I visited a firm that rents handling robots to machine shops for seasonal peaks and short contracts. They need a floor-standing six-axis robot arm with a two-finger gripper, to load and unload machine tools. Plan for 2,000 a year.

**Handling**
- 24 kg at the tool face, gripper included. Its centre of mass may lie 100 mm in front of the face and 100 mm off its axis.
- 1,730 mm reach from the swivel axis to the wrist centre, and a swivel of 180 degrees each way.
- At least 170 degrees/s on the three main axes, 360 on the next two and 550 on the last.
- Repeatability ±0.1 mm.
- The arm enters machine openings 220 mm square to a depth of 500 mm. The tool's air line must not snag there.
- The gripper holds 2 kg workpieces and keeps hold if the 6 bar air fails.

**Site**
- At most 300 kg with gripper.
- Existing plinths: four M16 anchors on a 335 mm square, and two 12 mm locating pins 260 mm apart, 170 mm to one side of the swivel axis.
- Existing tools: 62 mm h6 spigot, 5 mm high, round a 50 mm bore; eight M4 and a 4 mm pin on a 56 mm circle.
- Existing cabinet: six 200 V servo drives, 24 V brake outputs and 5 V for encoders.
- Coolant mist and splashes: wrist IP67, the rest IP54. ISO 10218-1 applies.

**Rental life**
- Renters make teaching errors. A full-speed overrun with full load on any main axis must not break a casting.
- The arm holds its pose when power fails.
- Units stand unpowered in store for up to a year and must still know their position.
- A damaged forearm must come off without pulling cables out of the rest of the arm.
- Renters add their own sensors: air and at least 15 signal wires near the elbow.

# The design

**What each joint must hold**

1. I size the motors for the worst static pose first. The load's centre can lie 200 mm beyond the wrist centre and 100 mm to the side, a lever of 224 mm. My estimated link masses are 62 kg for the lower arm, 28 for the elbow housing, 17 for the forearm and 4 for the wrist. Motor torque × ratio × efficiency gives the rated torque.
   - Swivel: gravity does no work on a floor mount. About 190 kg m² at full stretch reaches 197 degrees/s in 0.21 s at the 3,050 N m peak, before the rotor's own inertia.
   - Shoulder: load 24 × 9.81 × 1.80 = 424 N m, links about 731, together 1,155. Available: 9.8 × 156 × 0.8 = 1,220.
   - Elbow: about 400 N m needed; 5.4 × 121 × 0.75 = 490.
   - Roll and bend: 24 × 9.81 × 0.224 = 53 N m, about 55 with the wrist. The forearm's own weight, up to 50 mm off the roll axis, adds 17 × 9.81 × 0.05 = 8 N m at the roll. Available: 70 and 63.
   - Flange: 24 × 9.81 × 0.1 = 24 N m; 1.27 × 50 × 0.5 = 31.8.

2. The shoulder's margin of 65 N m decides the materials. A kilogram in the forearm, 1.25 m out, costs 12 N m, so six more would use up the margin. Forearm, elbow housing and wrist are therefore aluminium A356. A kilogram in the lower arm costs about 3.4 N m, so lower arm, turret and base are ductile iron, which is more than twice as stiff.

**Getting into a 220 mm opening**

3. The air hose runs inside. An outside hose needs slack for the 150 degree bend: 2.62 rad × 64 mm = 168 mm, in a loop beside a forearm that leaves only 19 mm each side. So a 50 mm passage runs through roll drive, forearm, wrist and flange.

4. The bend and flange motors lie crosswise in a hump on the forearm, 292 and 396 mm behind the wrist centre, and drive by toothed belts. On the bend axis itself, a 118 mm motor outside the fork's seat at 73 mm would end at 191 mm; the opening allows 110.

5. The flange's reducer comes last, after the mitre gears. Their 0.08 mm of play on a 39 mm radius is 7 arcmin. With the gears last, that moves a point 100 mm off axis by 0.2 mm, which is the whole ±0.1 mm allowance. Behind the 30:1 stage it shrinks to 0.24 arcmin, or 0.007 mm.

6. The roll shaft is alloy steel, 57.5 mm outside and 50 inside at its waist. Even the elbow's whole peak of 1,225 N m on its section modulus of 7,990 mm³ gives 153 MPa, against a yield point of at least 550 when quenched and tempered. Fatigue at the fillet that the cable holes cut is still to be worked out. A 100 × 125 bearing at the front steadies it.

**Turning without tearing cables**

7. The swivel motor and its cycloidal reducer stand on the axis, and cables go round them in a trough in the base. A hollow reducer with the motor beside it would need another gear stage. A rotary energy chain follows the full turn.

8. The harness climbs the lower arm in a 41 mm sleeve, in a channel behind a screwed cover. At the roll joint the wrist cables make three loose turns at 50 mm radius. Over ±200 degrees these tighten to 50 × 3/3.56 = 42 mm and open to 50 × 3/2.44 = 61, inside a chamber of 70.

9. The four wrist cables part at couplers under the elbow's cable cover, so the forearm comes off without disturbing the harness below. A 17-core cable and two air lines end on the elbow's other side. The gripper needs the first line for itself, so the renters' port has its own. That line lies 13 mm off the middle of the bundle and reaches 13 + 3 = 16 mm out, in a sleeve of 20.5 mm radius; in the chain it takes 14 of the 18 mm on its side.

**Stopping after a teaching error**

10. A fixed swivel stop would cost part of the full turn. Here a dog under the turret pushes a steel slide, free to move 30 mm each way. Half the dog plus half the slide's nose is 27 mm, so the turret reaches 180 degrees from both sides. Beyond that a 22 × 2 mm steel tube folds: 126 mm² × 235 MPa is about 30 kN, over 43 mm about 1.3 kJ. The arm brings 0.5 × 190 × 3.44² = 1.1 kJ at full speed. The rotor, about 0.0014 kg m² by its size, adds 0.5 × 0.0014 × 156² × 3.44² = 0.2 kJ, and a motor still at its peak 3,050 × 43/220 = 0.6 kJ. The tube falls short and must be made for 1.9 kJ. Over the same 43 mm that means 44 kN, so the slide, now sized for 40 kN, must be strengthened too.

11. Shoulder and elbow run end on into polyurethane buffers, 50 × 40 and 40 × 30 mm, one degree beyond the controller's limits.

**Holding on without power**

12. Each motor has a spring-applied brake. Six encoders draw 0.15 mA from a 5 Ah lithium pack: 33,000 hours, before self-discharge. Springs close the gripper with 300 N and air opens it.

**Making 2,000 sets a year**

- *Base, turret, lower arm:* sand cast iron round cores, then milled. Most outer walls carry 1.2 degrees of draft.
- *Elbow housing, gear housing, forearm, wrist body, cable cover, hood and guard:* gravity die cast A356, with sand cores where rooms are closed. Seats are machined.
- *Forearm covers:* pressure die cast A380, with 2.7 mm walls and cast screw seats; the holes are drilled.
- *Roll shaft, tool flange:* turned 42CrMo4, ground where bearing, seal or tool sits.
- *Input housing, liners, gripper adapter:* turned aluminium. The wrist cap is milled.
- *Flat covers, plates, fingers:* laser cut. Gaskets are die cut from 1 mm nitrile sheet and squeezed to 0.85.
- *Bought:* motors, reducers, bevel gears, belts, bearings, seals, buffers, connectors, energy chain and gripper.

**Assembly and service**

1. Fit chain end, stop slide and hood to the base.
2. Bolt the swivel reducer and motor into the turret, and set it on the base.
3. Add shoulder drive and lower arm.
4. Build the elbow housing with its motor on the bench, bolt it to the arm, then add the roll drive.
5. Bolt the forearm to the roll shaft with six M8, three above the axis and three below.
6. Build the wrist aside, hold it in the fork, and insert the bend reducer from the left and the input housing from the right.
7. Fit wrist motors and belts. Slotted motor plates give ±2 mm for tension.
8. Lay the harness link by link, grease, close the covers, mount the gripper and zero the axes.

The three large motors come out with their input gears while the reducers stay bolted in. Those of shoulder and elbow take along the brake that holds the arm up, so it must first hang from a crane. A 1 t round sling goes out with each robot, and a card shows the pose: lower arm upright, forearm level, no workpiece, the sling under the hump 0.4 m in front of the elbow. The weight then lies in front of both axes and rests in the sling, with at most 400 / 0.4 = 1,000 N, a tenth of what it may carry. Only one motor comes out at a time. A dead motor can leave the arm in another pose. If it leans back, its weight can lie behind the shoulder axis, where this sling doesn't hold it. The motor then stays in until there is a support for that case.

**Check against the brief**

- Payload: to be tested at the shoulder, which has only 5 % in hand on estimated masses, without the harness. Real weights and the harness must go into that sum before release. The other joints meet it in static torque. Reducer bearing moments are to be confirmed with the suppliers.
- Reach: met, 150 + 760 + √(795² + 200²) = 1,730 mm.
- Swivel travel: met, ±180 degrees.
- Speeds: to be tested. The design speeds are 190 degrees/s at the slowest main axis, then 410 and 620. They ask for up to 5,730 rpm at the motors, which the supplier must confirm.
- Repeatability: to be tested.
- Opening: met with the forearm upright, 182 mm wide, about 197 high and 600 deep, with the air hose inside its outline. It can't roll freely inside.
- Gripper: met for dry parts at rest, 2 × 150 N × 0.6 = 180 N of friction against 20 N of weight. Wet parts and quick moves are to be worked out and tested.
- Mass: not shown. My estimated masses add up to about 282 kg, only 6 % under the 300 allowed and above the 270 specified with gripper. Parts and harness must be weighed and that figure put right.
- Plinth and tool interfaces: met, with anchors on a 335 mm square, 12 mm pins 260 mm apart and 170 to the side, a 62 mm spigot round a 50 mm bore, and eight M4 and a pin on 56 mm. Cabinet: met in voltage; its drives must give the two largest motors 15 A, and 38 A at peak, which I have to ask the buyer.
- IP54 and IP67: to be tested. ISO 10218-1: to be assessed with the cabinet.
- Overrun: missed on all three main axes. Backward, the shoulder's buffer takes 190 J by estimate, then the arm lands on the turret's cable tray 4.4 degrees later; there, controller limits and brakes must stop it. Its stop and the controller's limit must come earlier, with a buffer or crush tube that takes the whole energy before the tray. The angle has to be worked out and costs backward travel. Forward, with the forearm level, the load alone brings 0.5 × 24 × 1.40² × 3.32² = 260 J. At the elbow it brings 0.5 × 24 × 1.04² × 3.67² = 175 J to a buffer good for about 90. These stops and the swivel's tube must be enlarged, then tested.
- Holding the pose: every axis has a brake. The shoulder's must hold 1,155 / 156 = 7.4 N m, to be confirmed with the supplier. Storage: met, 3.8 years by current draw.
- Forearm exchange: met in the layout; to be tried in the field.
- Elbow connections: met, with 17 wires and an air line that the gripper doesn't use. Its port stays plugged until a renter needs it.

One weakness stays open: the thick iron under the turret's cable tray may hold a shrinkage void. No thread or seat lies there, but a core or a chill must prevent it before release.

**Open points**

Not yet in the model that follows:
- Earlier backward stop at the shoulder: holds up the release, since the arm can land where that void may lie.
- Larger stops at swivel, elbow and shoulder forward: needed before release too.
- Core or chill against the void under the cable tray: needed before release too.
- Arm support for when a dead motor keeps the arm out of the card's pose: must be ready before the first delivery.

design.py (build123d, millimetres) builds the pieces and their assembly, and ends with product, the parts list, where each made piece names the folder of its shop programs. Its other words: bodies: what moves as one, the first standing still; joins: how the copies of a body hold; joints: a tree, each at 0 in the pose drawn; stops: copies that meet at the end of a range; couples: gears, screws, belts and cables; followers: pushed along until they touch; cables: drawn only; order: each copy with the way it comes from, and how far; show: about six seconds of the product at work; stands: false if it is held, hung or bolted down; mounted: what a wall, door or bench holds; pushed: stays until it is moved on; carries: the load of its use; yearly: how many are made in a year; spec: the ratings, loads, sizes and flows of such a product; drives: what moves each axis; tools: tool points with their payload. Part 1 of 5:

FILE: design.py
"""Six-axis hollow-wrist industrial robot, 24 kg payload, 1730 mm reach, with a two-finger gripper.

Each link is drawn with the lower arm upright and the forearm level: x forward, y to the robot's left, z up.
"""
import math
from collections import defaultdict, namedtuple
from functools import cache

from build123d import *


# ---------------------------------------------------------------- axes and pose
SHOULDER_X, SHOULDER_Z, ARM_LENGTH, ELBOW_OFFSET, FOREARM_LENGTH, WRIST_LENGTH = 150, 505, 760, 200, 795, 100
POSE = {"swivel": 0, "shoulder": -39, "elbow": -2, "roll": 0, "bend": -111, "flange": 0}
RANGE = {"swivel": (-180, 180), "shoulder": (-105, 155), "elbow": (-86, 160), "roll": (-200, 200), "bend": (-150, 150), "flange": (-455, 455)}
SPEED = {"swivel": 197, "shoulder": 190, "elbow": 210, "roll": 410, "bend": 410, "flange": 620}
PAYLOAD_KG, PASSAGE = 24, 50
CENTRE, SHOULDER_AXIS, ELBOW_AXIS, ROLL_AXIS = (0, 0), (SHOULDER_X, SHOULDER_Z), (0, ARM_LENGTH), (0, ELBOW_OFFSET)

# ---------------------------------------------------------------- general sizes
DRAFT, LEAD, PLAY, TIGHT = 1.2, 0.5, 0.04, 0.02  # draft of castings; lead-in chamfer; play of a pilot; grip of a press fit
PITCH = {3: 0.5, 4: 0.7, 5: 0.8, 6: 1, 8: 1.25, 10: 1.5, 12: 1.75, 16: 2}
CLEAR = {3: 3.4, 4: 4.5, 5: 5.5, 6: 6.6, 8: 9, 10: 11, 12: 13.5, 16: 18}
CAP_HEAD = {3: (5.5, 2.5), 4: (7, 3), 5: (8.5, 4), 6: (10, 5), 8: (13, 6), 10: (16, 8), 12: (18, 10), 16: (24, 14)}  # ISO 4762: head, key
BUTTON_HEAD = {3: (5.7, 1.65, 2), 4: (7.6, 2.2, 2.5), 5: (9.5, 2.75, 3)}  # ISO 7380: head, height, key
COVER_T, PLATE_T, GASKET_T, GASKET_GAP = 2, 4, 1, 0.85
SADDLE_T, SADDLE_PITCH, SADDLE_RISE = 12, 54, 21.5
# Shoulder and elbow run end on into polyurethane buffers, a degree beyond the controller's range
Buffer = namedtuple("Buffer", "d length m stud y")
SHOULDER_BUFFER, ELBOW_BUFFER, OVERRUN = Buffer(50, 40, 12, 20, -135), Buffer(40, 30, 10, 16, -82), 1
STRIKER_X, STRIKER_Z, ELBOW_STRIKER_X, ELBOW_STRIKER_R, ELBOW_STRIKER_ANGLE = (-98, 66), 168, -4, 112, 220  # on the lower arm


def polar(r, angle, centre=CENTRE):
    return (centre[0] + r * math.cos(math.radians(angle)), centre[1] + r * math.sin(math.radians(angle)))


def circle_of(d, angles, centre=CENTRE):
    return [polar(d / 2, a, centre) for a in angles]


def spaced(count, first=0):
    return tuple(first + 360 * k / count for k in range(count))


def grid(du, dv, centre=CENTRE):
    return [(centre[0] + i * du / 2, centre[1] + j * dv / 2) for i, j in ((-1, -1), (1, -1), (1, 1), (-1, 1))]


def box(u0, u1, v0, v1, r=0):
    return [(u0, v0, r), (u1, v0, r), (u1, v1, r), (u0, v1, r)]


def around(centre, width, height, r):
    return [(*corner, r) for corner in grid(width, height, centre)]


def swung(point, angle, centre=CENTRE):
    """A point, given from a centre, after a turn about it."""
    return polar(point[1], angle + 90, polar(point[0], angle, centre))


# ---------------------------------------------------------------- bought drives
# Cycloidal reducers: heights count from the seat of the case flange toward the output.
Cycloidal = namedtuple("Cycloidal", "flange_d flange_t body_d back front out_d out_z case_pcd case_m case_angles sink out_pcd out_m out_angles motor_gap ratio")
THREE_GROUPS = tuple(group + step for group in spaced(3) for step in (-30, -10, 10, 30))
MAIN = Cycloidal(240, 22, 196, 18, 42, 172, 58, 218, 10, spaced(12, 15), 10.5, 140, 12, THREE_GROUPS, 37, 156)
ELBOW = Cycloidal(166, 16, 136, 14, 36, 116, 50, 152, 6, spaced(12, 15), 0, 92, 10, tuple(g + s for g in spaced(3) for s in (-22, 22)), 37, 121)
RING_PINS, CRANK_ANGLES, DOWEL_D = 40, spaced(3, 60), 8
# Servo motors: lengths count back from the flange face.
Motor = namedtuple("Motor", "side corner_d flange_t pilot_d pilot_h pcd m shaft_d shaft_l key stator brake encoder rotor_d")
MAIN_MOTOR = Motor(130, 165, 12, 110, 5, 145, 8, 22, 42, 6, 117, 40, 43, 70)
ELBOW_MOTOR = MAIN_MOTOR._replace(stator=81)
WRIST_MOTOR = Motor(60, 80, 7, 50, 8, 70, 5, 11, 27, 4, 66, 32, 20, 28)
MOTOR_ANGLES = spaced(4, 45)
# Strain wave units: heights count from the seat of the flange toward the output.
Wave = namedtuple("Wave", "flange_d flange_t body_d front out_d out_z case_pcd case_m case_angles out_pcd out_m out_angles ratio")
ROLL_UNIT = Wave(154, 12, 126, 32, 124, 45, 140, 5, spaced(12, 15), 114, 5, spaced(12, 15), 50)
BEND_UNIT = Wave(102, 6, 84, 27, 52, 35, 93.5, 4, spaced(8, 22.5), 40, 6, spaced(8, 22.5), 80)
FLANGE_UNIT = Wave(114, 12, 96, 12, 82, 18, 106, 4, spaced(8, 22.5), 72, 4, spaced(8), 30)
# Gears and belts lie between motor and reducer, so that the ratio divides their play
MODULE, PINION_TEETH, RING_TEETH, BEVEL_FACE, BACKLASH, SHIM_T = 1.5, 31, 52, 6, 0.08, 0.5
BELT_PITCH, BELT_W, PULLEY_TEETH, PULLEY_W, PULLEY_HUB = 5, 9, 24, 12, 8
BELT_TEETH, DRIVEN_TEETH = {"bend": 144, "flange": 193}, {"bend": 24, "flange": 40}
LINER_D, LINER_WAY, END_CAP_D, END_CAP_H, EAR_CAP, ACCESS_CAP = 54, 55, 72, 7, (52, 6.5), (16, 4)
# Slit rubber bushes hold a pair of cables in a hole that lets their plugs through
Bush = namedtuple("Bush", "d length pitch")
COIL_BUSH, ENTRY_BUSH, WRIST_CABLE_D, ENCODER_CABLE_D = Bush(18, 20, 5.4), Bush(32, 12, 18), 5, 4.5

# ---------------------------------------------------------------- ways to draw
# A side is the way that a face looks; a level is a coordinate along that axis; points on it are (x, y), (x, z) or (y, z).
WAY = {"+X": (1, 0, 0), "-X": (-1, 0, 0), "+Y": (0, 1, 0), "-Y": (0, -1, 0), "+Z": (0, 0, 1), "-Z": (0, 0, -1)}
# Machined features. Flat: all within the corners is cut down to the level, from stock above it; walled if metal stands round it.
Flat = namedtuple("Flat", "name side level corners stock walled", defaults=(3, False))
# Bore: from its level down by depth; rough is the hole that is there before; a fit has a lead-in.
Bore = namedtuple("Bore", "name side level centre d depth rough fit", defaults=(0, False))
# Holes: kind is "drill", "tap", "ream" or "spotface"; sink is a counterbore (diameter, depth).
Holes = namedtuple("Holes", "name side level points d depth kind through sink", defaults=("drill", False, None))


def tapped(name, side, level, points, m, depth, through=False, sink=None):
    return Holes(name, side, level, points, m, depth, "tap", through, sink)


def drilled(name, side, level, points, m, depth, sink=None):
    return Holes(name, side, level, points, CLEAR[m], depth, "drill", True, sink)


def sign(side):
    return 1 if side[0] == "+" else -1


def level_plane(side, level):
    return {"X": Plane.YZ.offset(level), "Y": Plane.XZ.offset(-level), "Z": Plane.XY.offset(level)}[side[-1]]


def spot(side, level, point):
    return level_plane(side, level).from_local_coords(tuple(point[:2]))


def seat(side, level, point=CENTRE, turn=0):
    """A place on a face, with z pointing out of it."""
    return Plane(spot(side, level, point), (0, 1, 0) if side[1] == "X" else (1, 0, 0), WAY[side]).location * Rot(0, 0, turn)


def corner_arc(before, corner, after, r):
    """Start, middle and end of the arc that rounds a corner."""
    a, b = (before - corner).normalized(), (after - corner).normalized()
    half = math.radians(a.get_angle(b)) / 2
    return corner + a * (r / math.tan(half)), corner + (a + b).normalized() * (r / math.sin(half) - r), corner + b * (r / math.tan(half))


def outline(corners):
    """The face within corners (u, v) or (u, v, radius)."""
    points = [Vector(*c[:2]) for c in corners]
    arcs = [corner_arc(points[k - 1], points[k], points[(k + 1) % len(points)], c[2]) if len(c) > 2 and c[2] else (points[k],) for k, c in enumerate(corners)]
    edges = []
    for arc, following in zip(arcs, arcs[1:] + arcs[:1]):
        if len(arc) == 3:
            edges.append(Edge.make_three_point_arc(*arc))
        if (following[0] - arc[-1]).length > 1e-6:
            edges.append(Edge.make_line(arc[-1], following[0]))
    return Face(Wire(edges))


def inset(corners, by, least=3):
    """Counter-clockwise corners, moved inward."""
    points, moved = [Vector(*c[:2]) for c in corners], []
    for k, p in enumerate(points):
        a, b = (p - points[k - 1]).normalized(), (points[(k + 1) % len(points)] - p).normalized()
        q = p + Vector(-a.Y - b.Y, a.X + b.X) * (by / (1 + a.dot(b)))
        moved.append((q.X, q.Y, max(corners[k][2] - by * math.copysign(1, a.cross(b).Z), least)))
    return moved


def round_end(centre, r, first, last, steps=2):
    """Corners that lead an outline counter-clockwise round a circle, from one angle to another."""
    step = (last - first) / steps
    return [(*polar(r / math.cos(math.radians(step / 2)), first + (k + 0.5) * step, centre), r) for k in range(steps)]


def round_between(before, centre, r, after, steps=2):
    """Two corners, and between them the way counter-clockwise round a circle."""
    def touch(corner, way):
        du, dv = corner[0] - centre[0], corner[1] - centre[1]
        return math.degrees(math.atan2(dv, du) + way * math.acos(r / math.hypot(du, dv)))

    first = touch(before, 1)
    return [before, *round_end(centre, r, first, first + (touch(after, -1) - first) % 360, steps), after]


def tangent_at(centre, r, angle, length):
    """The point that lies a length along a circle's counter-clockwise tangent."""
    return polar(length, angle + 90, polar(r, angle, centre))


def disc(d, centre=CENTRE):
    return Face(Wire.make_circle(d / 2)).moved(Pos(*centre))


def slab(shape, axis, start, end, taper=0, edge=0):
    """Corners or a face, extruded along an axis, with draft and with the far edge rounded."""
    face = level_plane(axis, start) * (shape if isinstance(shape, Face) else outline(shape).clean())
    way = Vector(WAY["+" + axis]) * math.copysign(1, end - start)
    with BuildPart() as part:
        extrude(face, abs(end - start), dir=way)
        if taper:
            draft([f for f in part.faces() if abs(f.normal_at().dot(way)) < 0.5], Plane(face.center(), z_dir=way), taper)
        if edge:
            fillet(part.faces().sort_by(Axis((0, 0, 0), way))[-1].edges(), edge)
    return part.part


def drafted_ends(start, end, r):
    """The room between two machined faces across x, with stock that slopes away from a parting at y = 0."""
    return slab([(start - 2.8, 0), (start - 1.6, -r - 5), (end + 1.6, -r - 5), (end + 2.8, 0), (end + 1.6, r + 5), (start - 1.6, r + 5)], "Z", -300, 300)


def turned(profile, axis="Z", centre=CENTRE):
    """A profile of (radius, level) or (radius, level, corner radius), revolved about an axis."""
    with BuildPart() as part:
        revolve(Plane.XZ * outline(profile), Axis.Z)
    return part.part if axis == "Z" and centre == CENTRE else seat("+" + axis, 0, centre, 200) * part.part


def buffer_seat(buffer, striker, facing, angle, centre=CENTRE):
    """The foot (x, z) of a buffer and the way that it looks, if a striker meets it square after a turn about a centre."""
    return swung(polar(buffer.length, facing, striker), angle, centre), facing + angle + 180


def buffer_pads(buffer, seats):
    return [(*polar(buffer.d / 2 + 1, way + side, foot), 0) for foot, way in seats for side in (-90, 90)]


def buffer_places(buffer, seats, lean=0):
    return [Plane(spot("Y", buffer.y, foot), z_dir=spot("Y", -math.tan(math.radians(lean)), polar(1, way))).location for foot, way in seats]


def buffer_thread(buffer):
    return tapped("buffer", "+Z", 0, [CENTRE], buffer.m, buffer.stud + 2)


def drill_depth(holes):
    """How deep the full diameter of the drill goes."""
    return holes.depth + (0 if holes.through else {"tap": 2 * PITCH.get(holes.d, 1), "ream": 1, "drill": 0}[holes.kind])


def drill_size(holes):
    return {"tap": round(holes.d - PITCH.get(holes.d, 1) + 0.01, 1), "ream": holes.d - (0.2 if holes.d <= 13 else 0.25)}.get(holes.kind, holes.d)


def cutters(feature):
    """The solids that a machined feature takes away."""
    f = feature
    if isinstance(f, Flat):
        return [slab(f.corners, f.side[1], f.level, f.level + sign(f.side) * (f.stock + 0.5))]
    r = f.d / 2
    if isinstance(f, Bore):
        mouth = [(r, -LEAD), (r + LEAD, 0)] if f.fit else [(r, 0)]
        return [seat(f.side, f.level, f.centre) * turned([(0, 0), (0, -f.depth), (r, -f.depth), *mouth])]
    core, deep = drill_size(f) / 2, drill_depth(f)
    point = [(0, -deep)] if f.through else [(0, -deep - core * math.tan(math.radians(20))), (core, -deep), (core, -f.depth)][:3 if core < r else 1]
    mouth = [(r, -f.sink[1]), (f.sink[0] / 2, -f.sink[1]), (f.sink[0] / 2, 0)] if f.sink else [(r, 0)]
    hole = turned([(0, 0), *point, (r, -f.depth), *mouth])
    return [seat(f.side, f.level, p) * hole for p in f.points]


def machined(blank, features, cores=()):
    """A blank, less its cores and its machined features."""
    with BuildPart() as part:
        add(blank)
        for core in cores:
            add(core, mode=Mode.SUBTRACT)
        for kind in (Flat, Bore, Holes):
            if tools := [tool for feature in features if isinstance(feature, kind) for tool in cutters(feature)]:
                add(tools, mode=Mode.SUBTRACT)
    return part.part


# ---------------------------------------------------------------- base: origin on axis 1, at the floor
FOOT, FOOT_T, FOOT_RELIEF, ANCHOR_PITCH, DATUM_R, DATUM_W = 375, 22, 5, 335, 200, 60
DRUM_R, DRUM_TOP, TROUGH_R, TROUGH_FLOOR, PEDESTAL_R, PEDESTAL_T = 196, 160, 182, 23, 98, 20
BOX_X, BOX_W, BOX_TOP, BOX_MID, BOX_FLOOR = -312, 292, 140, 72, 15
ANCHORS, LOCATING_HOLES = grid(ANCHOR_PITCH, ANCHOR_PITCH), [(-130, 170), (130, 170)]
PANEL_SCREWS = [(y, z) for y in (-135, -10, 135) for z in (13, 131)]
BATTERY_COVER_SCREWS = [(-34, 16), (-34, 60), (-102, 94), (-130, 38)]
HOOD, HOOD_H = (-312, -258, -72, 128), 62
HOOD_SCREWS = [(x, y) for x in (-302, -268) for y in (-62, 118)]
# The turret's dog pushes a slide along a groove, which lets it make a full turn. Beyond that a steel tube folds against the groove's end
SLIDE_AT, SLIDE, SLIDE_NOSE, SLIDE_TRAVEL, GROOVE_DEPTH = (-220, 0), (35, 64, 50), 24, 30, 29
TUBE_D, TUBE_WALL, TUBE_L, TUBE_SUNK = 22, 2, 70, 6
GROOVE_L = SLIDE[1] + 2 * (TUBE_L - TUBE_SUNK + SLIDE_TRAVEL)
KEEPER, KEEPER_T, KEEPER_SCREWS = (-256, -231, -100, 100), 10, [(-246, 42 * k) for k in range(-2, 3)]
EARTH_BOSS, EARTH_BOSS_X = (22, 34), -290
MAIN_DOWEL, ELBOW_DOWEL = 46, 46  # from the axis
LOOP_R, CHAIN_ANGLE, CHAIN_TOP, CHAIN_HOLES = 150, 105, 194, [(-23, -9), (-23, 9)]  # the swivel's energy chain
CHAIN_END = polar(LOOP_R * math.cos(math.radians(15)), CHAIN_ANGLE)
CHAIN_SCREWS = [swung(hole, CHAIN_ANGLE - 90, CHAIN_END) for hole in CHAIN_HOLES]
DRAINS = Holes("drains", "-Z", FOOT_RELIEF, circle_of(324, spaced(8, 45)), 8.5, TROUGH_FLOOR - FOOT_RELIEF + 1, "drill", True)
BASE_CUTS = [
    Flat("foot pads", "-Z", 0, box(-190, 202, -190, 190), 5),
    Holes("seats of the carrier screws", "-Z", DRUM_TOP - PEDESTAL_T - 4, circle_of(MAIN.out_pcd, MAIN.out_angles), 20, 4, "spotface", True),
    Holes("locating holes", "-Z", 0, LOCATING_HOLES, 12, FOOT_T + 1, "ream", True),
    tapped("chain screws", "-Z", FOOT_RELIEF, CHAIN_SCREWS, 5, TROUGH_FLOOR - FOOT_RELIEF + 1, True, (8, 6)),
    drilled("drain of the rear box", "-Z", FOOT_RELIEF, [(-210, 0)], 8, BOX_FLOOR - FOOT_RELIEF + 1),
    drilled("anchor holes", "-Z", 0, ANCHORS, 16, FOOT_T + 1),
    Bore("carrier pilot", "+Z", DRUM_TOP + 6, CENTRE, MAIN.out_d, 6, 60, True),
    drilled("carrier screws", "+Z", DRUM_TOP, circle_of(MAIN.out_pcd, MAIN.out_angles), 12, PEDESTAL_T + 1),
    Bore("end cap seat", "+Z", DRUM_TOP, CENTRE, END_CAP_D, END_CAP_H + 2, 56, True),
    Holes("carrier dowel", "+Z", DRUM_TOP, [(MAIN_DOWEL, 0)], DOWEL_D, 11, "ream"),
    Holes("seats of the anchors", "+Z", FOOT_T + 1, ANCHORS, 30, 3, "spotface", True),
    Flat("stop pad", "+Z", BOX_TOP, box(-330, -198, -134, 134, 11), 3, True),
    Flat("groove of the stop slide", "+Z", BOX_TOP - GROOVE_DEPTH, around(SLIDE_AT, SLIDE[0] + 0.5, GROOVE_L, 7), GROOVE_DEPTH, True),
    tapped("hood screws", "+Z", BOX_TOP, HOOD_SCREWS, 6, 21, True),
    tapped("keeper screws", "+Z", BOX_TOP, KEEPER_SCREWS, 8, 17),
    Flat("connector face", "-X", BOX_X, box(-150, 150, 0, 146), 5),
    tapped("connector plate screws", "-X", BOX_X, PANEL_SCREWS, 5, 10),
    Holes("room for a cover screw's tip", "-X", BOX_X, BATTERY_COVER_SCREWS[:1], 6, 2, "spotface", True),
    tapped("earth screw", "-X", EARTH_BOSS_X - 3, [EARTH_BOSS], 5, 13, sink=(22, 3)),
]


@cache
def base_form():
    half = FOOT / 2
    side = [(half, -half, 20), (half, -80, 60), (DATUM_R, -DATUM_W / 2, 20), (DATUM_R, DATUM_W / 2, 20), (half, 80, 60)]
    foot = [(y, -x, r) for x, y, r in side] + side + [(-y, x, r) for x, y, r in side] + [(-half, half, 20)]
    with BuildPart() as form:
        add(slab(foot, "Z", FOOT_RELIEF, -3, DRAFT))  # two pads stand on the floor
        add(slab(box(-100, 100, -250, 250), "Z", -4, FOOT_RELIEF, 5), mode=Mode.SUBTRACT)
        add(slab(disc(360), "Z", -4, FOOT_RELIEF, 5), mode=Mode.SUBTRACT)
        add(slab(foot, "Z", FOOT_RELIEF, FOOT_T, DRAFT, 3))
        add(turned([(0, FOOT_T - 1), (DRUM_R + 9, FOOT_T - 1), (DRUM_R + 9, FOOT_T - 0.3),
                    (DRUM_R - 0.6, FOOT_T - 0.3, 8), (DRUM_R - 1, FOOT_T + 12), (0, FOOT_T + 12)])
            & slab(inset(foot, 4.5), "Z", 0, 40, DRAFT))  # blend between foot and drum
        add(base_drum())
        add(slab([(BOX_X - 1, -76, 8), (-260, -76, 6), (-260, -128, 8), (-199, -128, 11), (-199, 132, 11), (BOX_X - 1, 132, 8)],
                 "Z", BOX_TOP - 6, BOX_TOP + 2.5, 5))  # pad for the stop and the hood
        add(slab(around(SLIDE_AT, SLIDE[0] - 5, GROOVE_L - 6, 8), "Z", BOX_TOP + 3, BOX_TOP - GROOVE_DEPTH + 3, 3, 3),
            mode=Mode.SUBTRACT)  # the stop's groove, with stock all round
        add(turned([(PEDESTAL_R + 6, TROUGH_FLOOR, 4), (TROUGH_R - 2, TROUGH_FLOOR, 4), (TROUGH_R + 2, DRUM_TOP + 10), (PEDESTAL_R, DRUM_TOP + 10)]),
            mode=Mode.SUBTRACT)  # cable trough
        add(turned([(83, DRUM_TOP + 6), (96, DRUM_TOP + 6), (97, DRUM_TOP - 1), (0, DRUM_TOP - 1),
                    (0, DRUM_TOP + 3), (82, DRUM_TOP + 3)]))  # pilot rim
    return form.part


def base_drum():
    with BuildPart() as drum:
        add(turned([(0, FOOT_RELIEF), (DRUM_R, FOOT_RELIEF), (DRUM_R - 3.5, DRUM_TOP, 2), (0, DRUM_TOP)]))
        add(slab(box(BOX_X - 5, -100, -BOX_W / 2, BOX_W / 2, 8), "Z", FOOT_RELIEF, BOX_TOP - 1, DRAFT, 4))
        for way in (1, -1):  # blends between drum and box
            add(slab([(-146, way * 145), (-112, way * 159.5), (-112, way * 130), (-146, way * 130)], "Z", FOOT_RELIEF, BOX_TOP - 4, DRAFT))
    return drum.part


def pedestal_core():
    """The hollow under the swivel reducer, with a print at each end. The wall round it thickens toward the foot, which feeds it."""
    roof = DRUM_TOP - PEDESTAL_T - 2
    return turned([(0, -40), (86, -40), (89, FOOT_RELIEF), (86, roof, 5), (32, roof, 3), (30, DRUM_TOP + 25), (0, DRUM_TOP + 25)])


def base_core():
    """The inside of the rear box, with its print outside the connector face."""
    with BuildPart() as core:
        add(slab(box(-135, 135, BOX_FLOOR, BOX_TOP - 11, 8), "X", -112, BOX_X + 16, 0, 5))
        add(slab(box(-134, 134, 21, 123, 14), "X", BOX_X - 70, BOX_X + 30))
        add(slab(disc(2 * DRUM_R), "Z", BOX_FLOOR - 1, TROUGH_FLOOR + 1, 30), mode=Mode.SUBTRACT)  # the trough's thick floor runs out
        add(slab(box(KEEPER[0], -192, BOX_TOP - GROOVE_DEPTH - 9, BOX_TOP + 10, 10), "Y", -140, 140), mode=Mode.SUBTRACT)  # beam under the stop
        add(slab(box(EARTH_BOSS[0] - 8, EARTH_BOSS[0] + 8, 0, EARTH_BOSS[1] + 8, 7), "X", EARTH_BOSS_X - 2, EARTH_BOSS_X + 16), mode=Mode.SUBTRACT)
    return core.part


@cache
def make_base():
    return machined(base_form(), [DRAINS, *BASE_CUTS], [base_core(), pedestal_core()])


# ---------------------------------------------------------------- turret: origin on axis 1, at the floor
RIM_R, RIM_Z, RIM_TOP, STEP_R, STEP_TOP, DECK = 229, 163, 188, 190, 222, 283
SWIVEL_SEAT = DRUM_TOP + MAIN.out_z
SWIVEL_MOTOR_Z, WELL_R = SWIVEL_SEAT + MAIN.motor_gap, 90
CHEEK_R, CHEEK_Y, SHOULDER_SEAT = 130, -105, -82
SHOULDER_MOTOR_Y = SHOULDER_SEAT + MAIN.motor_gap
TRAY_Y, TRAY_R, TRAY_Z, TRAY_FLOOR = -253, 222, 205, 213
TRAY = [(134, TRAY_Y - 3, 6), (134, -100, 6), (-42, 0, 6), (-42, 130, 8), *round_between((-184, 130, 15), CENTRE, TRAY_R, (-122, TRAY_Y - 3, 6))]
CHANNEL = [(-108, -275, 0), (121, -275, 0), (121, -168, 20), (-75, -168, 60), (-134, -70, 90), (-134, 50, 40), (-105, 100, 10),
           (-115, 116, 8), *round_between((-176, 116, 10), CENTRE, TRAY_R - 14, (-108, -246, 10))]
TRAY_COVER = [(0, TRAY_Y, 2), (-95, -160, 90), (-95, 45, 60), (-44, 90, 8), (-44, 128, 6),
              *round_between((-183, 128, 14), CENTRE, TRAY_R - 2, (-121, TRAY_Y, 4))]
TRAY_SCREWS = [(-128, -226), (-105, -105), (-108, 30), (-58, 116), (-160, 123), polar(214.5, 165), polar(214.5, 200)]
GROMMET_AT, GROMMET_D, SKIRT_TOP = (-137, 82), 44, TRAY_Z - 1
SIDE_SCREWS = [(-114.5, 228), (-114.5, 274), (127.5, 228), (127.5, 274), (10, 213)]
SHOULDER_STOPS = [buffer_seat(SHOULDER_BUFFER, (STRIKER_X[1], STRIKER_Z), 0, -RANGE["shoulder"][1] - OVERRUN, SHOULDER_AXIS),
                  buffer_seat(SHOULDER_BUFFER, (STRIKER_X[0], STRIKER_Z), 180, -RANGE["shoulder"][0] + OVERRUN, SHOULDER_AXIS)]
SHOULDER_BUFFERS = buffer_places(SHOULDER_BUFFER, SHOULDER_STOPS)
SIDE_PAD_Y, SIDE_PAD_AT = 140, (61, 258)
SWIVEL_PORTS, SHOULDER_PORTS = circle_of(152, (45, 225)), circle_of(156, (0, 90), SHOULDER_AXIS)
LIFTING_EYES = [(-20, 112), (-68, -136)]
TURRET_JIG_HOLES = [
    Holes("holes for extra stop dogs", "-Z", RIM_Z, circle_of(424, (30, 60, 90, 120, -30)), 8.5, RIM_TOP - RIM_Z + 1, "drill", True),
    tapped("cover screws", "+Z", DECK, TRAY_SCREWS, 5, 10),
    tapped("lifting eyes", "+Z", DECK + 14, LIFTING_EYES, 12, 22),
    tapped("equipment holes", "+Y", SIDE_PAD_Y, grid(92, 30, SIDE_PAD_AT), 6, 10),
    tapped("chain screws", "-Z", CHAIN_TOP, CHAIN_SCREWS, 5, 10),
]
SWIVEL_MOTOR_SEAT = Bore("swivel motor seat", "+Z", SWIVEL_MOTOR_Z + 3, CENTRE, 168, 3, 104)
SWIVEL_MOTOR_PILOT = Bore("swivel motor pilot", "+Z", SWIVEL_MOTOR_Z, CENTRE, MAIN_MOTOR.pilot_d, 16, 104, True)
TURRET_CUTS = [
    Bore("room for the case flange", "-Z", SWIVEL_SEAT - 14, CENTRE, MAIN.flange_d + 2, 14, MAIN.body_d - 8),
    Bore("swivel reducer pilot", "-Z", SWIVEL_SEAT, CENTRE, MAIN.body_d, MAIN.back + 1, MAIN.body_d - 8, True),
    tapped("swivel case screws", "-Z", SWIVEL_SEAT, circle_of(MAIN.case_pcd, MAIN.case_angles), 10, 16),
    tapped("swivel motor screws", "-Z", SWIVEL_MOTOR_Z - 15, circle_of(MAIN_MOTOR.pcd, spaced(4)), 8, 18, True),
    tapped("swivel grease ports", "-Z", SWIVEL_MOTOR_Z - 15, SWIVEL_PORTS, 8, 18, True),
    Bore("room for the case flange", "-Y", CHEEK_Y - 1, SHOULDER_AXIS, MAIN.flange_d + 2, SHOULDER_SEAT - CHEEK_Y + 1, MAIN.body_d - 8),
    Bore("shoulder reducer pilot", "-Y", SHOULDER_SEAT, SHOULDER_AXIS, MAIN.body_d, MAIN.back + 1, MAIN.body_d - 8, True),
    tapped("shoulder case screws", "-Y", SHOULDER_SEAT, circle_of(MAIN.case_pcd, MAIN.case_angles, SHOULDER_AXIS), 10, 16),
    Holes("run-outs of those screws", "-Y", SHOULDER_SEAT, circle_of(MAIN.case_pcd, MAIN.case_angles, SHOULDER_AXIS), 8.5, 38, "drill", True),
    Flat("side plate face", "-Y", TRAY_Y, box(-130, 140, 200, 300)),
    tapped("side plate screws", "-Y", TRAY_Y, SIDE_SCREWS, 5, 10),
    Bore("shoulder motor seat", "+Y", SHOULDER_MOTOR_Y + 3, SHOULDER_AXIS, 180, 3, 104),
    Bore("shoulder motor pilot", "+Y", SHOULDER_MOTOR_Y, SHOULDER_AXIS, MAIN_MOTOR.pilot_d, 16, 104, True),
    tapped("shoulder motor screws", "+Y", SHOULDER_MOTOR_Y, circle_of(MAIN_MOTOR.pcd, MOTOR_ANGLES, SHOULDER_AXIS), 8, 15, True),
    tapped("shoulder grease ports", "+Y", SHOULDER_MOTOR_Y, SHOULDER_PORTS, 8, 15, True),
]


def flare(r):
    return turned([(0, 250), (r, 250), (r, DECK + 4, 40), (r + 148, 520), (r + 148, 700), (0, 700)], "Z", (0.0, 0.01))


def turret_cheek():
    """The shoulder's cheek: a plate that leans forward, with a front wall that sweeps down across the deck."""
    def side_view(r):
        return [(*tangent_at(SHOULDER_AXIS, r, -27, -215), 0), *round_end(SHOULDER_AXIS, r, -27, 160, 3), (*tangent_at(SHOULDER_AXIS, r, 160, 313), 0)]

    with BuildPart() as scoop:
        inner = side_view(CHEEK_R - 11)
        add(slab([*inner[:4], (*tangent_at(SHOULDER_AXIS, CHEEK_R - 11, 160, 12), 0), (-150, 535), (-150, inner[0][1])], "Y", SHOULDER_MOTOR_Y - 3, 200))
        add(flare(STEP_R - 15), mode=Mode.INTERSECT)
        fillet([e for e in scoop.faces().sort_by(Axis.Y)[0].edges() if e.center().Z > 300 and e.center().X > 0], 8)
    with BuildPart() as cheek:
        add(slab(side_view(CHEEK_R), "Y", CHEEK_Y, 150))
        add(flare(STEP_R - 4), mode=Mode.INTERSECT)
        add(slab([(CHEEK_Y - 5, 260), (131, 260), (131, DECK + 8, 20), (-40, 615, 60), (-56, 640), (CHEEK_Y - 5, 640)], "X", -150, 300), mode=Mode.INTERSECT)
        fillet([e for e in cheek.faces().sort_by(Axis.Y)[0].edges() if e.center().Z > DECK], 5)
        add(scoop.part, mode=Mode.SUBTRACT)
        add(slab([(-120, 250), (96, 250), (96, 378, 10), (20, 420, 110), (8, 560), (-120, 560)], "Y", 0, -88, 0, 6),
            mode=Mode.SUBTRACT)  # the plate thins beside the swivel motor
        add(slab([(*p, 22) for p in circle_of(192, spaced(4))], "Z", 378, 512, 0, 3), mode=Mode.SUBTRACT)  # room to lift that motor out with its gear
        add(slab([(-20, -80), (60, -46, 80), (150, -40), (150, 30), (-20, 30)], "Z", 520, 650), mode=Mode.SUBTRACT)  # the wall runs out behind the axis
        add(slab([(-60, 262), (92, 262), (92, 290, 8), (-20, 400, 8), (-60, 400)], "X", 99, 111))  # rib under the shoulder motor
        add(slab(disc(178, SHOULDER_AXIS), "Y", SHOULDER_MOTOR_Y - 5, SHOULDER_MOTOR_Y + 2.5, 5))
        add(slab(box(120, 190, 625, 668, 8), "Y", CHEEK_Y + 1, -80, 0, 3))  # zero mark lug
    return cheek.part


@cache
def turret_deck():
    """The round foot of the turret with its deck and cable tray."""
    with BuildPart() as block:
        add(slab(disc(2 * STEP_R - 2), "Z", RIM_TOP - 4, DECK, DRAFT))
        add(slab(box(-120, 250, -160, 137), "Z", RIM_TOP - 4, DECK, DRAFT), mode=Mode.INTERSECT)
        fillet(block.edges().filter_by_position(Axis.Z, RIM_TOP, 400), 4)
    with BuildPart() as deck:
        add(turned([(0, RIM_Z), (RIM_R, RIM_Z), (RIM_R - 1, RIM_TOP, 3), (STEP_R + 1, RIM_TOP, 5), (STEP_R, STEP_TOP, 16), (0, STEP_TOP)]))
        add(block.part)
        add(slab(TRAY, "Z", TRAY_Z, DECK, DRAFT))
        add(slab([(-100, -120, 6), (-100, 130.5, 6), *round_between((-184.5, 130.5, 15), CENTRE, TRAY_R + 1, (-190, -120, 6))],
                 "Z", RIM_TOP - 2, TRAY_Z + 1, DRAFT))
        add(slab(box(200, RIM_R - 2, -15, 15, 4), "Z", RIM_Z, BOX_TOP + 3, DRAFT, 2))  # dog of the swivel stop
        add(slab(around((SIDE_PAD_AT[0], SIDE_PAD_Y - 8), 114, 16, 3), "Z", STEP_TOP - 8, DECK, DRAFT, 1.5))  # pad for the user's equipment
        add([slab(around((y, DECK - 9), 38, 14, 4), "X", 158, STEP_R - 3, 2, 2) for y in (-74, 74)])  # ledges
        pads = buffer_pads(SHOULDER_BUFFER, SHOULDER_STOPS)
        add(slab([(pads[0][0], DECK - 6), *pads, (pads[-1][0] - 4, DECK - 6)], "Y", CHEEK_Y + 5, SHOULDER_BUFFER.y - 28, 0, 2))  # ridge for the buffers
        for eye in LIFTING_EYES:
            add(slab(disc(38, eye), "Z", DECK - 4, DECK + 14, 4, 3))
            fillet(deck.edges(Select.NEW), 3)
    return deck.part


def reducer_room(axis, centre, level, way):
    """The cored room for a main reducer's case and for its motor's pilot, with stock on the seats."""
    steps = [(0, -40), (119, -40), (118, -3), (MAIN.body_d / 2 - 3, -3), (MAIN.body_d / 2 - 4, 23, 3), (52.5, 23), (52, 48), (0, 48)]
    return turned([(r, level + way * h, *rest) for r, h, *rest in steps], axis, centre)


@cache
def turret_underside():
    """All that is open under the turret: the skirt over the base, the reducer's room, a pocket that lightens the deck, and the harness's way."""
    with BuildPart() as room:
        add(turned([(127, RIM_Z), (178, RIM_Z), (174, DECK - 9, 8), (129, DECK - 9, 8)]))
        add(slab(box(8, 250, -148, 125, 10), "Z", RIM_Z, DECK, 2), mode=Mode.INTERSECT)
        add(slab(box(44, 88, -147, -120, 8), "Z", SKIRT_TOP + 30, DECK + 26, 1.5, 4))  # up into the ridge
        add(turned([(0, RIM_Z), (180, RIM_Z), (179, SKIRT_TOP, 5), (0, SKIRT_TOP)]))
        add(slab([(*swung(corner, CHAIN_ANGLE - 90, CHAIN_END), 5) for corner in box(-34, 10, -20, 42)], "Z", SKIRT_TOP + 1, CHAIN_TOP, 3),
            mode=Mode.SUBTRACT)  # pad for the chain
        add(reducer_room("Z", CENTRE, SWIVEL_SEAT, 1))
        add(slab(box(-176, -138, -48, 40, 18), "Z", TRAY_Z - 12, TRAY_FLOOR + 8, 2))
    return room.part


def motor_well():
    return turned([(0, SWIVEL_MOTOR_Z + 2.5), (WELL_R - 4, SWIVEL_MOTOR_Z + 2.5), (WELL_R - 3, DECK), (0, DECK)])


def front_window():
    return slab(box(-31, 31, 226, 268, 13), "X", 165, 200)


@cache
def turret_form():
    with BuildPart() as form:
        add(turret_deck())
        add(turret_cheek())
        add(turret_underside(), mode=Mode.SUBTRACT)
        add(motor_well(), mode=Mode.SUBTRACT)
        add(reducer_room("Y", SHOULDER_AXIS, SHOULDER_SEAT, 1), mode=Mode.SUBTRACT)
        add(slab(CHANNEL, "Z", DECK + 3, TRAY_FLOOR, 1.5, 4), mode=Mode.SUBTRACT)
        add(slab(box(2, 18, TRAY_Z + 1, 221, 5), "Y", TRAY_Y - 2, TRAY_Y + 14))  # boss for the side plate
        add(slab(disc(GROMMET_D + 10, GROMMET_AT), "Z", DECK + 3, SKIRT_TOP - 12, 1.5), mode=Mode.SUBTRACT)  # the main motors' plugs pass here
        add([slab(disc(14, swung(screw, 0, GROMMET_AT)), "Z", DECK + 1, DECK - 4, 10) for screw in GUARD_SCREWS], mode=Mode.SUBTRACT)
        add(front_window(), mode=Mode.SUBTRACT)
    return form.part


@cache
def make_turret():
    return machined(turret_form(), [*TURRET_JIG_HOLES, SWIVEL_MOTOR_SEAT, SWIVEL_MOTOR_PILOT, *TURRET_CUTS],
                    [at * cutters(buffer_thread(SHOULDER_BUFFER))[0] for at in SHOULDER_BUFFERS])


# The cable guard stands over the grommet and is open toward the motors; z = 0 lies on the tray cover.
GUARD, GUARD_H, GUARD_WALL = [(58, -30, 19), (58, 30, 19), (-30, 30, 29), (-30, -30, 29)], 50, 4
GUARD_SCREWS = [(36, -24), (36, 24)]
GUARD_CUTS = [Flat("joint face", "-Z", 0, box(-31, 59, -31, 31), 2), tapped("screws", "-Z", 0, GUARD_SCREWS, 5, 10)]


def cable_guard_room():
    with BuildPart() as room:
        add(slab(around(CENTRE, 52, 52, 25), "Z", -1.5, GUARD_H - GUARD_WALL, 2, 12))
        add(slab([(-18, -1.5), (18, -1.5), (16, GUARD_H - GUARD_WALL - 1, 10), (-16, GUARD_H - GUARD_WALL - 1, 10)], "X", 0, 66))
    return room.part


def cable_guard_form():
    with BuildPart() as form:
        add(slab(GUARD, "Z", -1.5, GUARD_H, 2, 16))
        add(cable_guard_room(), mode=Mode.SUBTRACT)
    return form.part


@cache
def make_cable_guard():
    return machined(cable_guard_form(), GUARD_CUTS)


# ---------------------------------------------------------------- lower arm: origin on axis 2, in the centre plane
ARM_OUT, ARM_IN, ARM_WALL, GROOVE_Y = -254, -157, 9, -200
LOW_HUB_R, LOW_HUB_IN, LOW_HUB_OUT, TOP_HUB_R, TOP_HUB_IN, TOP_HUB_OUT = 118, -108, -172, 87, -103, -145
ELBOW_SEAT, ELBOW_LUG_Y = -62, -65
LOW_FACE, TOP_FACE = SHOULDER_SEAT - MAIN.out_z, ELBOW_SEAT - ELBOW.out_z
LOW_GRIP, TOP_GRIP = 22, 20  # metal under the carrier screws
PORT_SUNK = 11
SHOULDER_CLOCK = 30  # turns the three groups of screws
ARM_SIDE = [(116, 0, 0), (84, 100, 300), (38, 250, 500), (33, 570, 500), (60, 680, 300), (84, ARM_LENGTH, 0),
            (-84, ARM_LENGTH, 0), (-76, 670, 250), (-101, 520, 600), (-101, 100, 400), (-116, 0, 0)]
ARM_COVER_SCREWS = [(-84, 258), (20, 264), (-84, 478), (17, 472)]
ARM_WINDOWS, ARM_WINDOW_D = [(-34, 305), (-34, 440)], 60
ARM_BOSSES, STRIKER_Y, ELBOW_STRIKER_Y = [(-74, 258), (20, 264), (-78, 484), (8, 478)], -172, -158
FIXTURE_HOLES = [  # hold the arm on the mill
    Holes("fixture holes", "+Y", LOW_HUB_IN, circle_of(219, (200, 270, 340)), 6.6, LOW_HUB_IN - LOW_HUB_OUT + 1, "drill", True),
    Holes("fixture holes", "+Y", TOP_HUB_IN, circle_of(150, (30, 90, 150), ELBOW_AXIS), 6.6, TOP_HUB_IN - TOP_HUB_OUT + 1, "drill", True),
]
ARM_CUTS = [
    Bore("shoulder carrier pilot", "+Y", LOW_FACE + 13, CENTRE, MAIN.out_d, 13, 0, True),
    Holes("shoulder dowel", "+Y", LOW_FACE, [polar(MAIN_DOWEL, SHOULDER_CLOCK)], DOWEL_D, 11, "ream"),
    Bore("elbow carrier pilot", "+Y", TOP_HUB_IN, ELBOW_AXIS, ELBOW.out_d, TOP_HUB_IN - TOP_FACE, 0, True),
    Holes("elbow dowel", "+Y", TOP_FACE, [(ELBOW_DOWEL, ARM_LENGTH)], DOWEL_D, 11, "ream"),
    *[Bore("seat of a window cap", "+Y", ARM_IN, window, END_CAP_D, 9, 56, True) for window in ARM_WINDOWS],
    tapped("equipment holes", "+Y", ARM_IN + 4, ARM_BOSSES, 6, 8),
    Flat("cover face", "-Y", ARM_OUT, box(-110, 60, 220, 520)),
    tapped("cover screws", "-Y", ARM_OUT, ARM_COVER_SCREWS, 6, 12),
    drilled("shoulder carrier screws", "-Y", LOW_HUB_OUT - 1, circle_of(MAIN.out_pcd, [a + SHOULDER_CLOCK for a in MAIN.out_angles]),
            12, LOW_FACE - LOW_HUB_OUT + 1, (20, LOW_FACE - LOW_GRIP - LOW_HUB_OUT + 1)),
    drilled("elbow carrier screws", "-Y", TOP_HUB_OUT - 1, circle_of(ELBOW.out_pcd, ELBOW.out_angles, ELBOW_AXIS),
            10, TOP_FACE - TOP_HUB_OUT + 1, (18, TOP_FACE - TOP_GRIP - TOP_HUB_OUT + 1)),
    tapped("shoulder grease port", "-Y", LOW_HUB_OUT - 1, [CENTRE], 8, LOW_FACE - LOW_HUB_OUT + 1, True, (18, PORT_SUNK + 1)),
    tapped("elbow grease port", "-Y", TOP_HUB_OUT - 1, [ELBOW_AXIS], 8, TOP_FACE - TOP_HUB_OUT + 1, True, (18, PORT_SUNK + 1)),
]
ARM_PARTING = ARM_OUT - 6


@cache
def arm_form():
    """The bowed beam and its hubs, as if solid out to the parting."""
    front_view = [(ARM_PARTING, -10), (-130, -10), (-130, 130, 80), (ARM_IN, 235, 150), (ARM_IN, 540, 400),
                  (-130, 640, 200), (-108, 705, 80), (-108, 770), (ARM_PARTING, 770)]
    with BuildPart() as form:
        add(slab(ARM_SIDE, "Y", ARM_PARTING, -100, DRAFT))
        add(slab(front_view, "X", -150, 150), mode=Mode.INTERSECT)
        fillet([e for e in form.edges() if e.bounding_box().min.Y > GROOVE_Y and e.bounding_box().size.Z > 0.01], 22)
        add(slab(disc(2 * LOW_HUB_R + 4), "Y", ARM_PARTING, LOW_HUB_IN, DRAFT, 3))
        add(slab(disc(2 * TOP_HUB_R + 4, ELBOW_AXIS), "Y", ARM_PARTING, TOP_HUB_IN, DRAFT, 3))
        add(slab(box(STRIKER_X[0] - 0.8, STRIKER_X[1] + 0.8, 106, 204, 6), "Y", STRIKER_Y, LOW_HUB_IN - 0.5, DRAFT, 2))  # strikes the shoulder buffers
        add(slab([(-66, 590, 8), (6, 574, 8), (14, 690, 8), (-52, 690, 8)], "Y", -165, -106, 2, 4))
        add(slab(box(-52, ELBOW_STRIKER_X + 0.6, 598, 672, 5), "Y", -111, ELBOW_LUG_Y, DRAFT, 2))  # strikes the elbow's lower buffer
        add(slab([(*swung(corner, ELBOW_STRIKER_ANGLE, ELBOW_AXIS), 5) for corner in ((88, -1.6), (135, -1.6), (122, 92), (77, 48))],
                 "Y", ELBOW_STRIKER_Y, ELBOW_LUG_Y, DRAFT, 2))  # strikes its upper buffer
        add([slab(disc(17, boss), "Y", ARM_IN - 7, ARM_IN + 4, 5, 1.5) for boss in ARM_BOSSES])
        add(slab(box(-68, 0, 360, 384, 10), "Y", ARM_IN - 2, ARM_IN + 2, 5, 1))  # pad between the windows
        add(turned([(0, LOW_FACE + 3), (82, LOW_FACE + 3), (83, LOW_FACE + 13), (101, LOW_FACE + 13, 2), (102, LOW_HUB_IN + 1), (0, LOW_HUB_IN + 1)], "Y"),
            mode=Mode.SUBTRACT)  # room for the reducer
        add(slab(disc(ELBOW.out_d - 6, ELBOW_AXIS), "Y", TOP_HUB_IN + 1, TOP_FACE + 3, 5), mode=Mode.SUBTRACT)
    return form.part


@cache
def arm_outer_core():
    """All that is open on the arm's outer side: the slopes of its two flanks and the harness channel between them."""
    far = ARM_PARTING - 30
    flanks = [(far, -150), (LOW_HUB_OUT, -150), (LOW_HUB_OUT, 40, 60), (ARM_OUT - 2.5, 250, 30),
              (ARM_OUT - 2.5, 486, 30), (TOP_HUB_OUT, 725, 60), (TOP_HUB_OUT, 880), (far, 880)]
    floor = [(far, 0), (LOW_HUB_OUT, 0), (LOW_HUB_OUT, 120, 60), (GROOVE_Y, 215, 60), (GROOVE_Y, 550, 100),
             (TOP_HUB_OUT, 695, 60), (TOP_HUB_OUT, ARM_LENGTH), (far, ARM_LENGTH)]
    with BuildPart() as core:
        add(slab(inset(ARM_SIDE, ARM_WALL, 0), "Y", far, -140, 1.5))
        add(slab(floor, "X", -150, 150), mode=Mode.INTERSECT)
        for boss in ARM_COVER_SCREWS:
            add(slab(disc(21, boss), "Y", GROOVE_Y + 2, ARM_PARTING, 2), mode=Mode.SUBTRACT)
        add(slab(box(-120, 100, 120, 130), "Y", LOW_HUB_OUT + 2, -196, 2), mode=Mode.SUBTRACT)  # rib across the channel
        add(slab(flanks, "X", -150, 150))
    return core.part


def arm_inner_core():
    """The closed box behind the channel, with its prints through the two round openings."""
    with BuildPart() as core:
        front_view = [(-166, 124, 9), (-139, 124, 9), (ARM_IN - 8, 232, 100), (ARM_IN - 8, 542, 300), (-152, 592, 8),
                      (-175, 592, 8), (GROOVE_Y + 8, 548, 90), (GROOVE_Y + 8, 216, 50)]
        for level in (-76, 21):
            add(slab(front_view, "X", ARM_WINDOWS[0][0], level, 1, 6))
        for window in ARM_WINDOWS:
            add(slab(disc(ARM_WINDOW_D + 1, window), "Y", ARM_IN - 12, ARM_IN + 40, 3))
    return core.part


@cache
def make_lower_arm():
    return machined(arm_form(), FIXTURE_HOLES + ARM_CUTS, [arm_outer_core(), arm_inner_core()])


# ---------------------------------------------------------------- elbow housing: origin on axis 3, in the centre plane
BARREL_R, BARREL_Y, ROLL_R, ROLL_SEAT, ROLL_FRONT, SIDE_BOX_Y = 97, 35, 78, 145, 295, -143
ELBOW_MOTOR_Y = ELBOW_SEAT + ELBOW.motor_gap
ROLL_BEARING, ROLL_BEARING_X, ROLL_SEAL_W = (100, 125, 13), 269, 12
NECK_FRONT = ROLL_BEARING_X - 6  # the neck is hollow up to the ring of the roll bearing
EQUIPMENT_PADS, EQUIPMENT_PAD_Y = (170, 238), 59
SIDE_BOX = box(149, 285, ELBOW_OFFSET - 76, ELBOW_OFFSET + 76, 42)
SIDE_BOX_SCREWS = [(166, 252), (266, 252), (266, 148), (160, 166)]
USER_PLATE = [(100, 8, 8), (122, -8, 8), (218, 72, 8), (206, 104, 8), (112, 98, 8)]
USER_SCREWS, USER_SOCKET, USER_AIR = [(116, 4), (208, 74), (200, 97), (118, 91)], (148, 62), [(128, 28), (182, 76)]
ELBOW_PORT, ELBOW_PORT_Z = (0, -42), 90
ELBOW_STOPS = [buffer_seat(ELBOW_BUFFER, (ELBOW_STRIKER_X, -ELBOW_STRIKER_R), 0, -RANGE["elbow"][0] + OVERRUN),
               buffer_seat(ELBOW_BUFFER, polar(ELBOW_STRIKER_R, ELBOW_STRIKER_ANGLE), ELBOW_STRIKER_ANGLE - 90, -RANGE["elbow"][1] - OVERRUN)]
ELBOW_BUFFERS = buffer_places(ELBOW_BUFFER, ELBOW_STOPS, DRAFT)
ROLL_MOTOR, ROLL_MOTOR_Y, SMALL_PLUGS_BACK, BARREL_PAD = (90, ELBOW_OFFSET), -63, 55, (238, ELBOW_OFFSET)
ENTRY_X, ENTRY_AT, JUNCTION_SCREWS = 149, (ROLL_MOTOR_Y - SMALL_PLUGS_BACK, ELBOW_OFFSET), [(238, 138), (216, 262)]
CLAMP_Y, CLAMP_AT, CLAMP_T = -80, (214, ELBOW_OFFSET), 10
CLAMP_SCREWS, CLAMP_HOLES = circle_of(90, (180, 0), CLAMP_AT), [CLAMP_AT, polar(24, 0, CLAMP_AT)]
CLAMP_THREADS = tapped("coil clamp screws", "-Y", CLAMP_Y, CLAMP_SCREWS, 6, 20, True)

ELBOW_CUTS = [
    Bore("reducer seat", "-Y", ELBOW_SEAT - 3, CENTRE, 176, 3, ELBOW.body_d - 8),
    Bore("elbow reducer pilot", "-Y", ELBOW_SEAT, CENTRE, ELBOW.body_d, ELBOW.back + 1, ELBOW.body_d - 8, True),
    tapped("elbow case screws", "-Y", ELBOW_SEAT, circle_of(ELBOW.case_pcd, ELBOW.case_angles), 6, 16),
    Holes("seats of the coil clamp", "-Y", CLAMP_Y - 2, CLAMP_SCREWS, 20, 2, "spotface", True),
    Flat("cable cover face", "-Y", SIDE_BOX_Y, box(145, 290, 120, 280)),
    tapped("cable cover screws", "-Y", SIDE_BOX_Y, SIDE_BOX_SCREWS + JUNCTION_SCREWS, 5, 12),
    Flat("user plate face", "+Y", BARREL_Y, inset(USER_PLATE, -4, 11), 3, True),
    tapped("user plate screws", "+Y", BARREL_Y, USER_SCREWS, 4, 9),
    tapped("equipment holes", "+Y", ROLL_R + 3, circle_of(44, (90, 270), BARREL_PAD), 6, 8),
    Bore("motor seat", "+Y", ELBOW_MOTOR_Y + 3, CENTRE, 168, 3, 104),
    Bore("motor pilot", "+Y", ELBOW_MOTOR_Y, CENTRE, MAIN_MOTOR.pilot_d, 14, 104, True),
    tapped("motor screws", "+Y", ELBOW_MOTOR_Y, circle_of(MAIN_MOTOR.pcd, MOTOR_ANGLES), 8, 15),
    Bore("roll reducer seat", "-X", ROLL_SEAT - 3, ROLL_AXIS, 160, 3, 118),
    Bore("roll reducer pilot", "-X", ROLL_SEAT, ROLL_AXIS, ROLL_UNIT.body_d, 26, 120, True),
    tapped("roll case screws", "-X", ROLL_SEAT, circle_of(ROLL_UNIT.case_pcd, ROLL_UNIT.case_angles, ROLL_AXIS), 5, 12),
    Bore("entry of the roll motor's cables", "-X", ENTRY_X, ENTRY_AT, ENTRY_BUSH.d, ENTRY_BUSH.length),
    Bore("front face", "+X", ROLL_FRONT + 3, ROLL_AXIS, 164, 3, 110),
    Bore("roll bearing seat", "+X", ROLL_FRONT, ROLL_AXIS, ROLL_BEARING[1], ROLL_FRONT - ROLL_BEARING_X + 1, 118, True),  # H7: the ring floats
    Flat("equipment pads", "+Z", ELBOW_OFFSET + ROLL_R + 1, box(152, 256, -62, 62)),
    tapped("equipment holes", "+Z", ELBOW_OFFSET + ROLL_R + 1, grid(68, 96, (204, 0)), 6, 12),
    tapped("elbow grease inlet", "+Z", ELBOW_PORT_Z + 4, [ELBOW_PORT], 8, 33, True, (14, 4)),
]


@cache
def elbow_form():
    neck = [*round_between((96, BARREL_R - 3, 40), (0, -3), BARREL_R, (290, 122, 8), 3), (290, 190, 8), (150, 190, 8), (150, 116, 8)]
    with BuildPart() as form:
        for level in (BARREL_Y - 1, ELBOW_SEAT + 2):
            add(slab(neck, "Y", 0, level, 2, 5))
        add(slab(disc(2 * ROLL_R, ROLL_AXIS), "X", 100, 320) & drafted_ends(ROLL_SEAT, ROLL_FRONT, ROLL_R))
        add(slab(SIDE_BOX, "Y", 0, SIDE_BOX_Y - 2, DRAFT))
        fillet(form.edges(Select.NEW), 3)
        for level in (12, -45):  # lug behind the barrel
            add(slab(box(-115, -20, -12, 80, 6), "Y", 0, level, 2, 3))
        for x in EQUIPMENT_PADS:  # pads for the user's equipment
            add([slab(box(x - 13, x + 13, ELBOW_OFFSET + 40, ELBOW_OFFSET + ROLL_R + 3.5, 3), "Y", 0, level, 1, 1.5) for level in (EQUIPMENT_PAD_Y, -EQUIPMENT_PAD_Y)])
        add(slab(disc(174), "Y", ELBOW_SEAT + 4, ELBOW_SEAT - 2, 5))
        pads = buffer_pads(ELBOW_BUFFER, ELBOW_STOPS)
        add([slab(pads, "Y", ELBOW_BUFFER.y, 0, -DRAFT), slab(pads, "Y", ELBOW_BUFFER.y, ELBOW_BUFFER.y - 21, DRAFT, 1.5)])  # boss for the buffers
        add(slab(around((134, 40), 38, 26, 12), "Y", ELBOW_SEAT + 4, ELBOW_SEAT - 1, 5, 1))  # oval boss on the neck
        add(slab(around(BARREL_PAD, 28, 72, 13), "Y", 60, ROLL_R + 3, 3, 1.5))
        add(slab(around((284, ELBOW_OFFSET), 14, 70, 4), "Y", 64, ROLL_R + 1.5, 3, 1))  # pad for the zero mark
        add(slab(USER_PLATE, "Y", BARREL_Y - 8, BARREL_Y + 2, 3))
        add(elbow_recesses(), mode=Mode.SUBTRACT)
        add(slab([(-106, 8, 4), (-94, 8, 4), (-85, 42, 60), (-58, 71, 4), (-106, 71, 5)], "Y", ELBOW_SEAT, 0, 1.5), mode=Mode.SUBTRACT)  # pocket in the lug
    return form.part


def elbow_recesses():
    """The cast recesses for the elbow's reducer and motor, with stock on their seats."""
    return turned([(0, ELBOW_SEAT - 4), (66, ELBOW_SEAT - 4), (65, ELBOW_MOTOR_Y - 12, 4), (52.5, ELBOW_MOTOR_Y - 12), (53, ELBOW_MOTOR_Y + 2),
                   (85, ELBOW_MOTOR_Y + 2), (87.5, BARREL_Y + 4), (0, BARREL_Y + 4)], "Y")


@cache
def elbow_core():
    """The roll barrel's chamber, the cable box and the hollow neck, with their prints."""
    with BuildPart() as cable_box:
        add(slab(inset(SIDE_BOX, 9), "Y", -66, SIDE_BOX_Y - 30))
        for boss in SIDE_BOX_SCREWS + JUNCTION_SCREWS:
            add(slab(disc(17, boss), "Y", -60, SIDE_BOX_Y - 31), mode=Mode.SUBTRACT)
        add(turned([(0, 100), (ROLL_R + 1, 100), (ROLL_R + 1, 320), (0, 320)], "X", ROLL_AXIS), mode=Mode.SUBTRACT)
    with BuildPart() as core:
        add(turned([(0, 115), (60.5, 115), (60.5, 164), (70, 172, 5), (70, 256, 5), (59.5, 262), (59.5, 330), (0, 330)], "X", ROLL_AXIS))
        add(slab(box(180, 252, 152, 248, 16), "Y", -20, -100))
        add(cable_box.part)
        add(slab([(98, -22, 6), (NECK_FRONT, 119, 10), (NECK_FRONT, 160, 6), (176, 160, 6), (170, 112, 12), (68, 72, 6), (94, 34, 40)], "Y", -50, BARREL_Y - 13, 0, 5))
        add(slab([(108, 24, 8), (126, 8, 8), (200, 70, 8), (192, 90, 8), (124, 84, 8)], "Y", 0, BARREL_Y + 25))
        add(slab([(69, 23, 4), (109, 37, 4), (99, 69, 4), (57, 53, 4)], "Y", -18, 20))  # way for the elbow motor's cables
        add([slab(disc(18, boss), "Y", -71, CLAMP_Y - 2, 2) for boss in CLAMP_SCREWS], mode=Mode.SUBTRACT)
    return core.part


@cache
def make_elbow_housing():
    return machined(elbow_form(), [*ELBOW_CUTS, CLAMP_THREADS], [elbow_core(), *[at * cutters(buffer_thread(ELBOW_BUFFER))[0] for at in ELBOW_BUFFERS]])


# The cable cover and the roll gear housing share the elbow housing's origin.
DOME_Y, DOME_WALL, DOME_GRIP, SLEEVE_D = -196, 3.5, 6, 41
SNOUT, SNOUT_ANGLE, SLEEVE_Y = (152, 104), 42, -170
# The junction plate shuts the side box and floors the snout. Two screws draw plate and cover onto the grommet that grips the sleeve
JUNCTION_Y, JUNCTION_T, MOUTH_L = SIDE_BOX_Y - GASKET_GAP, 3, 27
DOME_JOINT = JUNCTION_Y - JUNCTION_T - GASKET_GAP
MOUTH, SNOUT_SCREWS = [(-24, -1.5, 0), (24, -1.5, 0), (23, 45.5, 22), (-23, 45.5, 22)], [swung((20, t), SNOUT_ANGLE, SNOUT) for t in (-29.5, 29.5)]
SNOUT_BLOCK = [swung(corner, SNOUT_ANGLE, SNOUT) for corner in box(-5, MOUTH_L, -45, 45)]
DOME = [(*polar(38, SNOUT_ANGLE - 90, SNOUT), 28), (236, 127, 20), (282, 127, 38), (282, 273, 39),
        (152, 273, 39), (152, 157, 6), (*polar(38, SNOUT_ANGLE + 90, SNOUT), 27)]
DOME_CUTS = [
    Flat("joint face", "+Y", DOME_JOINT, box(120, 290, 70, 280), 2),
    drilled("screws", "+Y", DOME_JOINT, SIDE_BOX_SCREWS, 5, DOME_GRIP + 2),
    tapped("snout screws", "+Y", DOME_JOINT, SNOUT_SCREWS, 5, 10),
    Holes("seats of the screws", "-Y", DOME_JOINT - DOME_GRIP - 3, SIDE_BOX_SCREWS, 11, 3, "spotface", True),
]


def screw_niches(width, start, taper):
    """Niches that run outward from the cable cover's screws."""
    return [seat("-Y", 0, at, angle) * slab(box(-width / 2, 50, -width / 2, width / 2, width / 2 - 0.5), "Z", -start, 1 - DOME_Y, taper)
            for at, angle in zip(SIDE_BOX_SCREWS, (135, 45, -45, 170))]


@cache
def cable_cover_room():
    with BuildPart() as room:
        add(slab(inset(DOME, DOME_WALL), "Y", DOME_JOINT + 1.5, DOME_Y + DOME_WALL, 6, 16.5))
        add(screw_niches(14 + 2 * DOME_WALL, DOME_JOINT + 2, -2), mode=Mode.SUBTRACT)
        add(slab(SNOUT_BLOCK, "Y", DOME_JOINT + 2, DOME_Y, -2), mode=Mode.SUBTRACT)
        add(seat("-Y", DOME_JOINT, SNOUT, SNOUT_ANGLE) * slab(MOUTH, "X", -10, MOUTH_L + 2))
    return room.part


@cache
def cable_cover_form():
    with BuildPart() as form:
        add(slab(DOME, "Y", DOME_JOINT + 1.5, DOME_Y, 6, 20))
        add(seat("-Y", DOME_JOINT + 1.5, SNOUT, SNOUT_ANGLE) * slab([(-29, 0), (29, 0), (27, 50.5, 25), (-27, 50.5, 25)], "X", -3, 32))  # collar
        add(slab([swung(corner, SNOUT_ANGLE, SNOUT) for corner in box(-12, -2.9, -40, 40)], "Y", DOME_JOINT + 2, DOME_Y - 2, -2), mode=Mode.SUBTRACT)  # its draft
        add(screw_niches(14, DOME_JOINT - DOME_GRIP - 1.5, -2), mode=Mode.SUBTRACT)
        add(cable_cover_room(), mode=Mode.SUBTRACT)
    return form.part


@cache
def make_cable_cover():
    return machined(cable_cover_form(), DOME_CUTS)
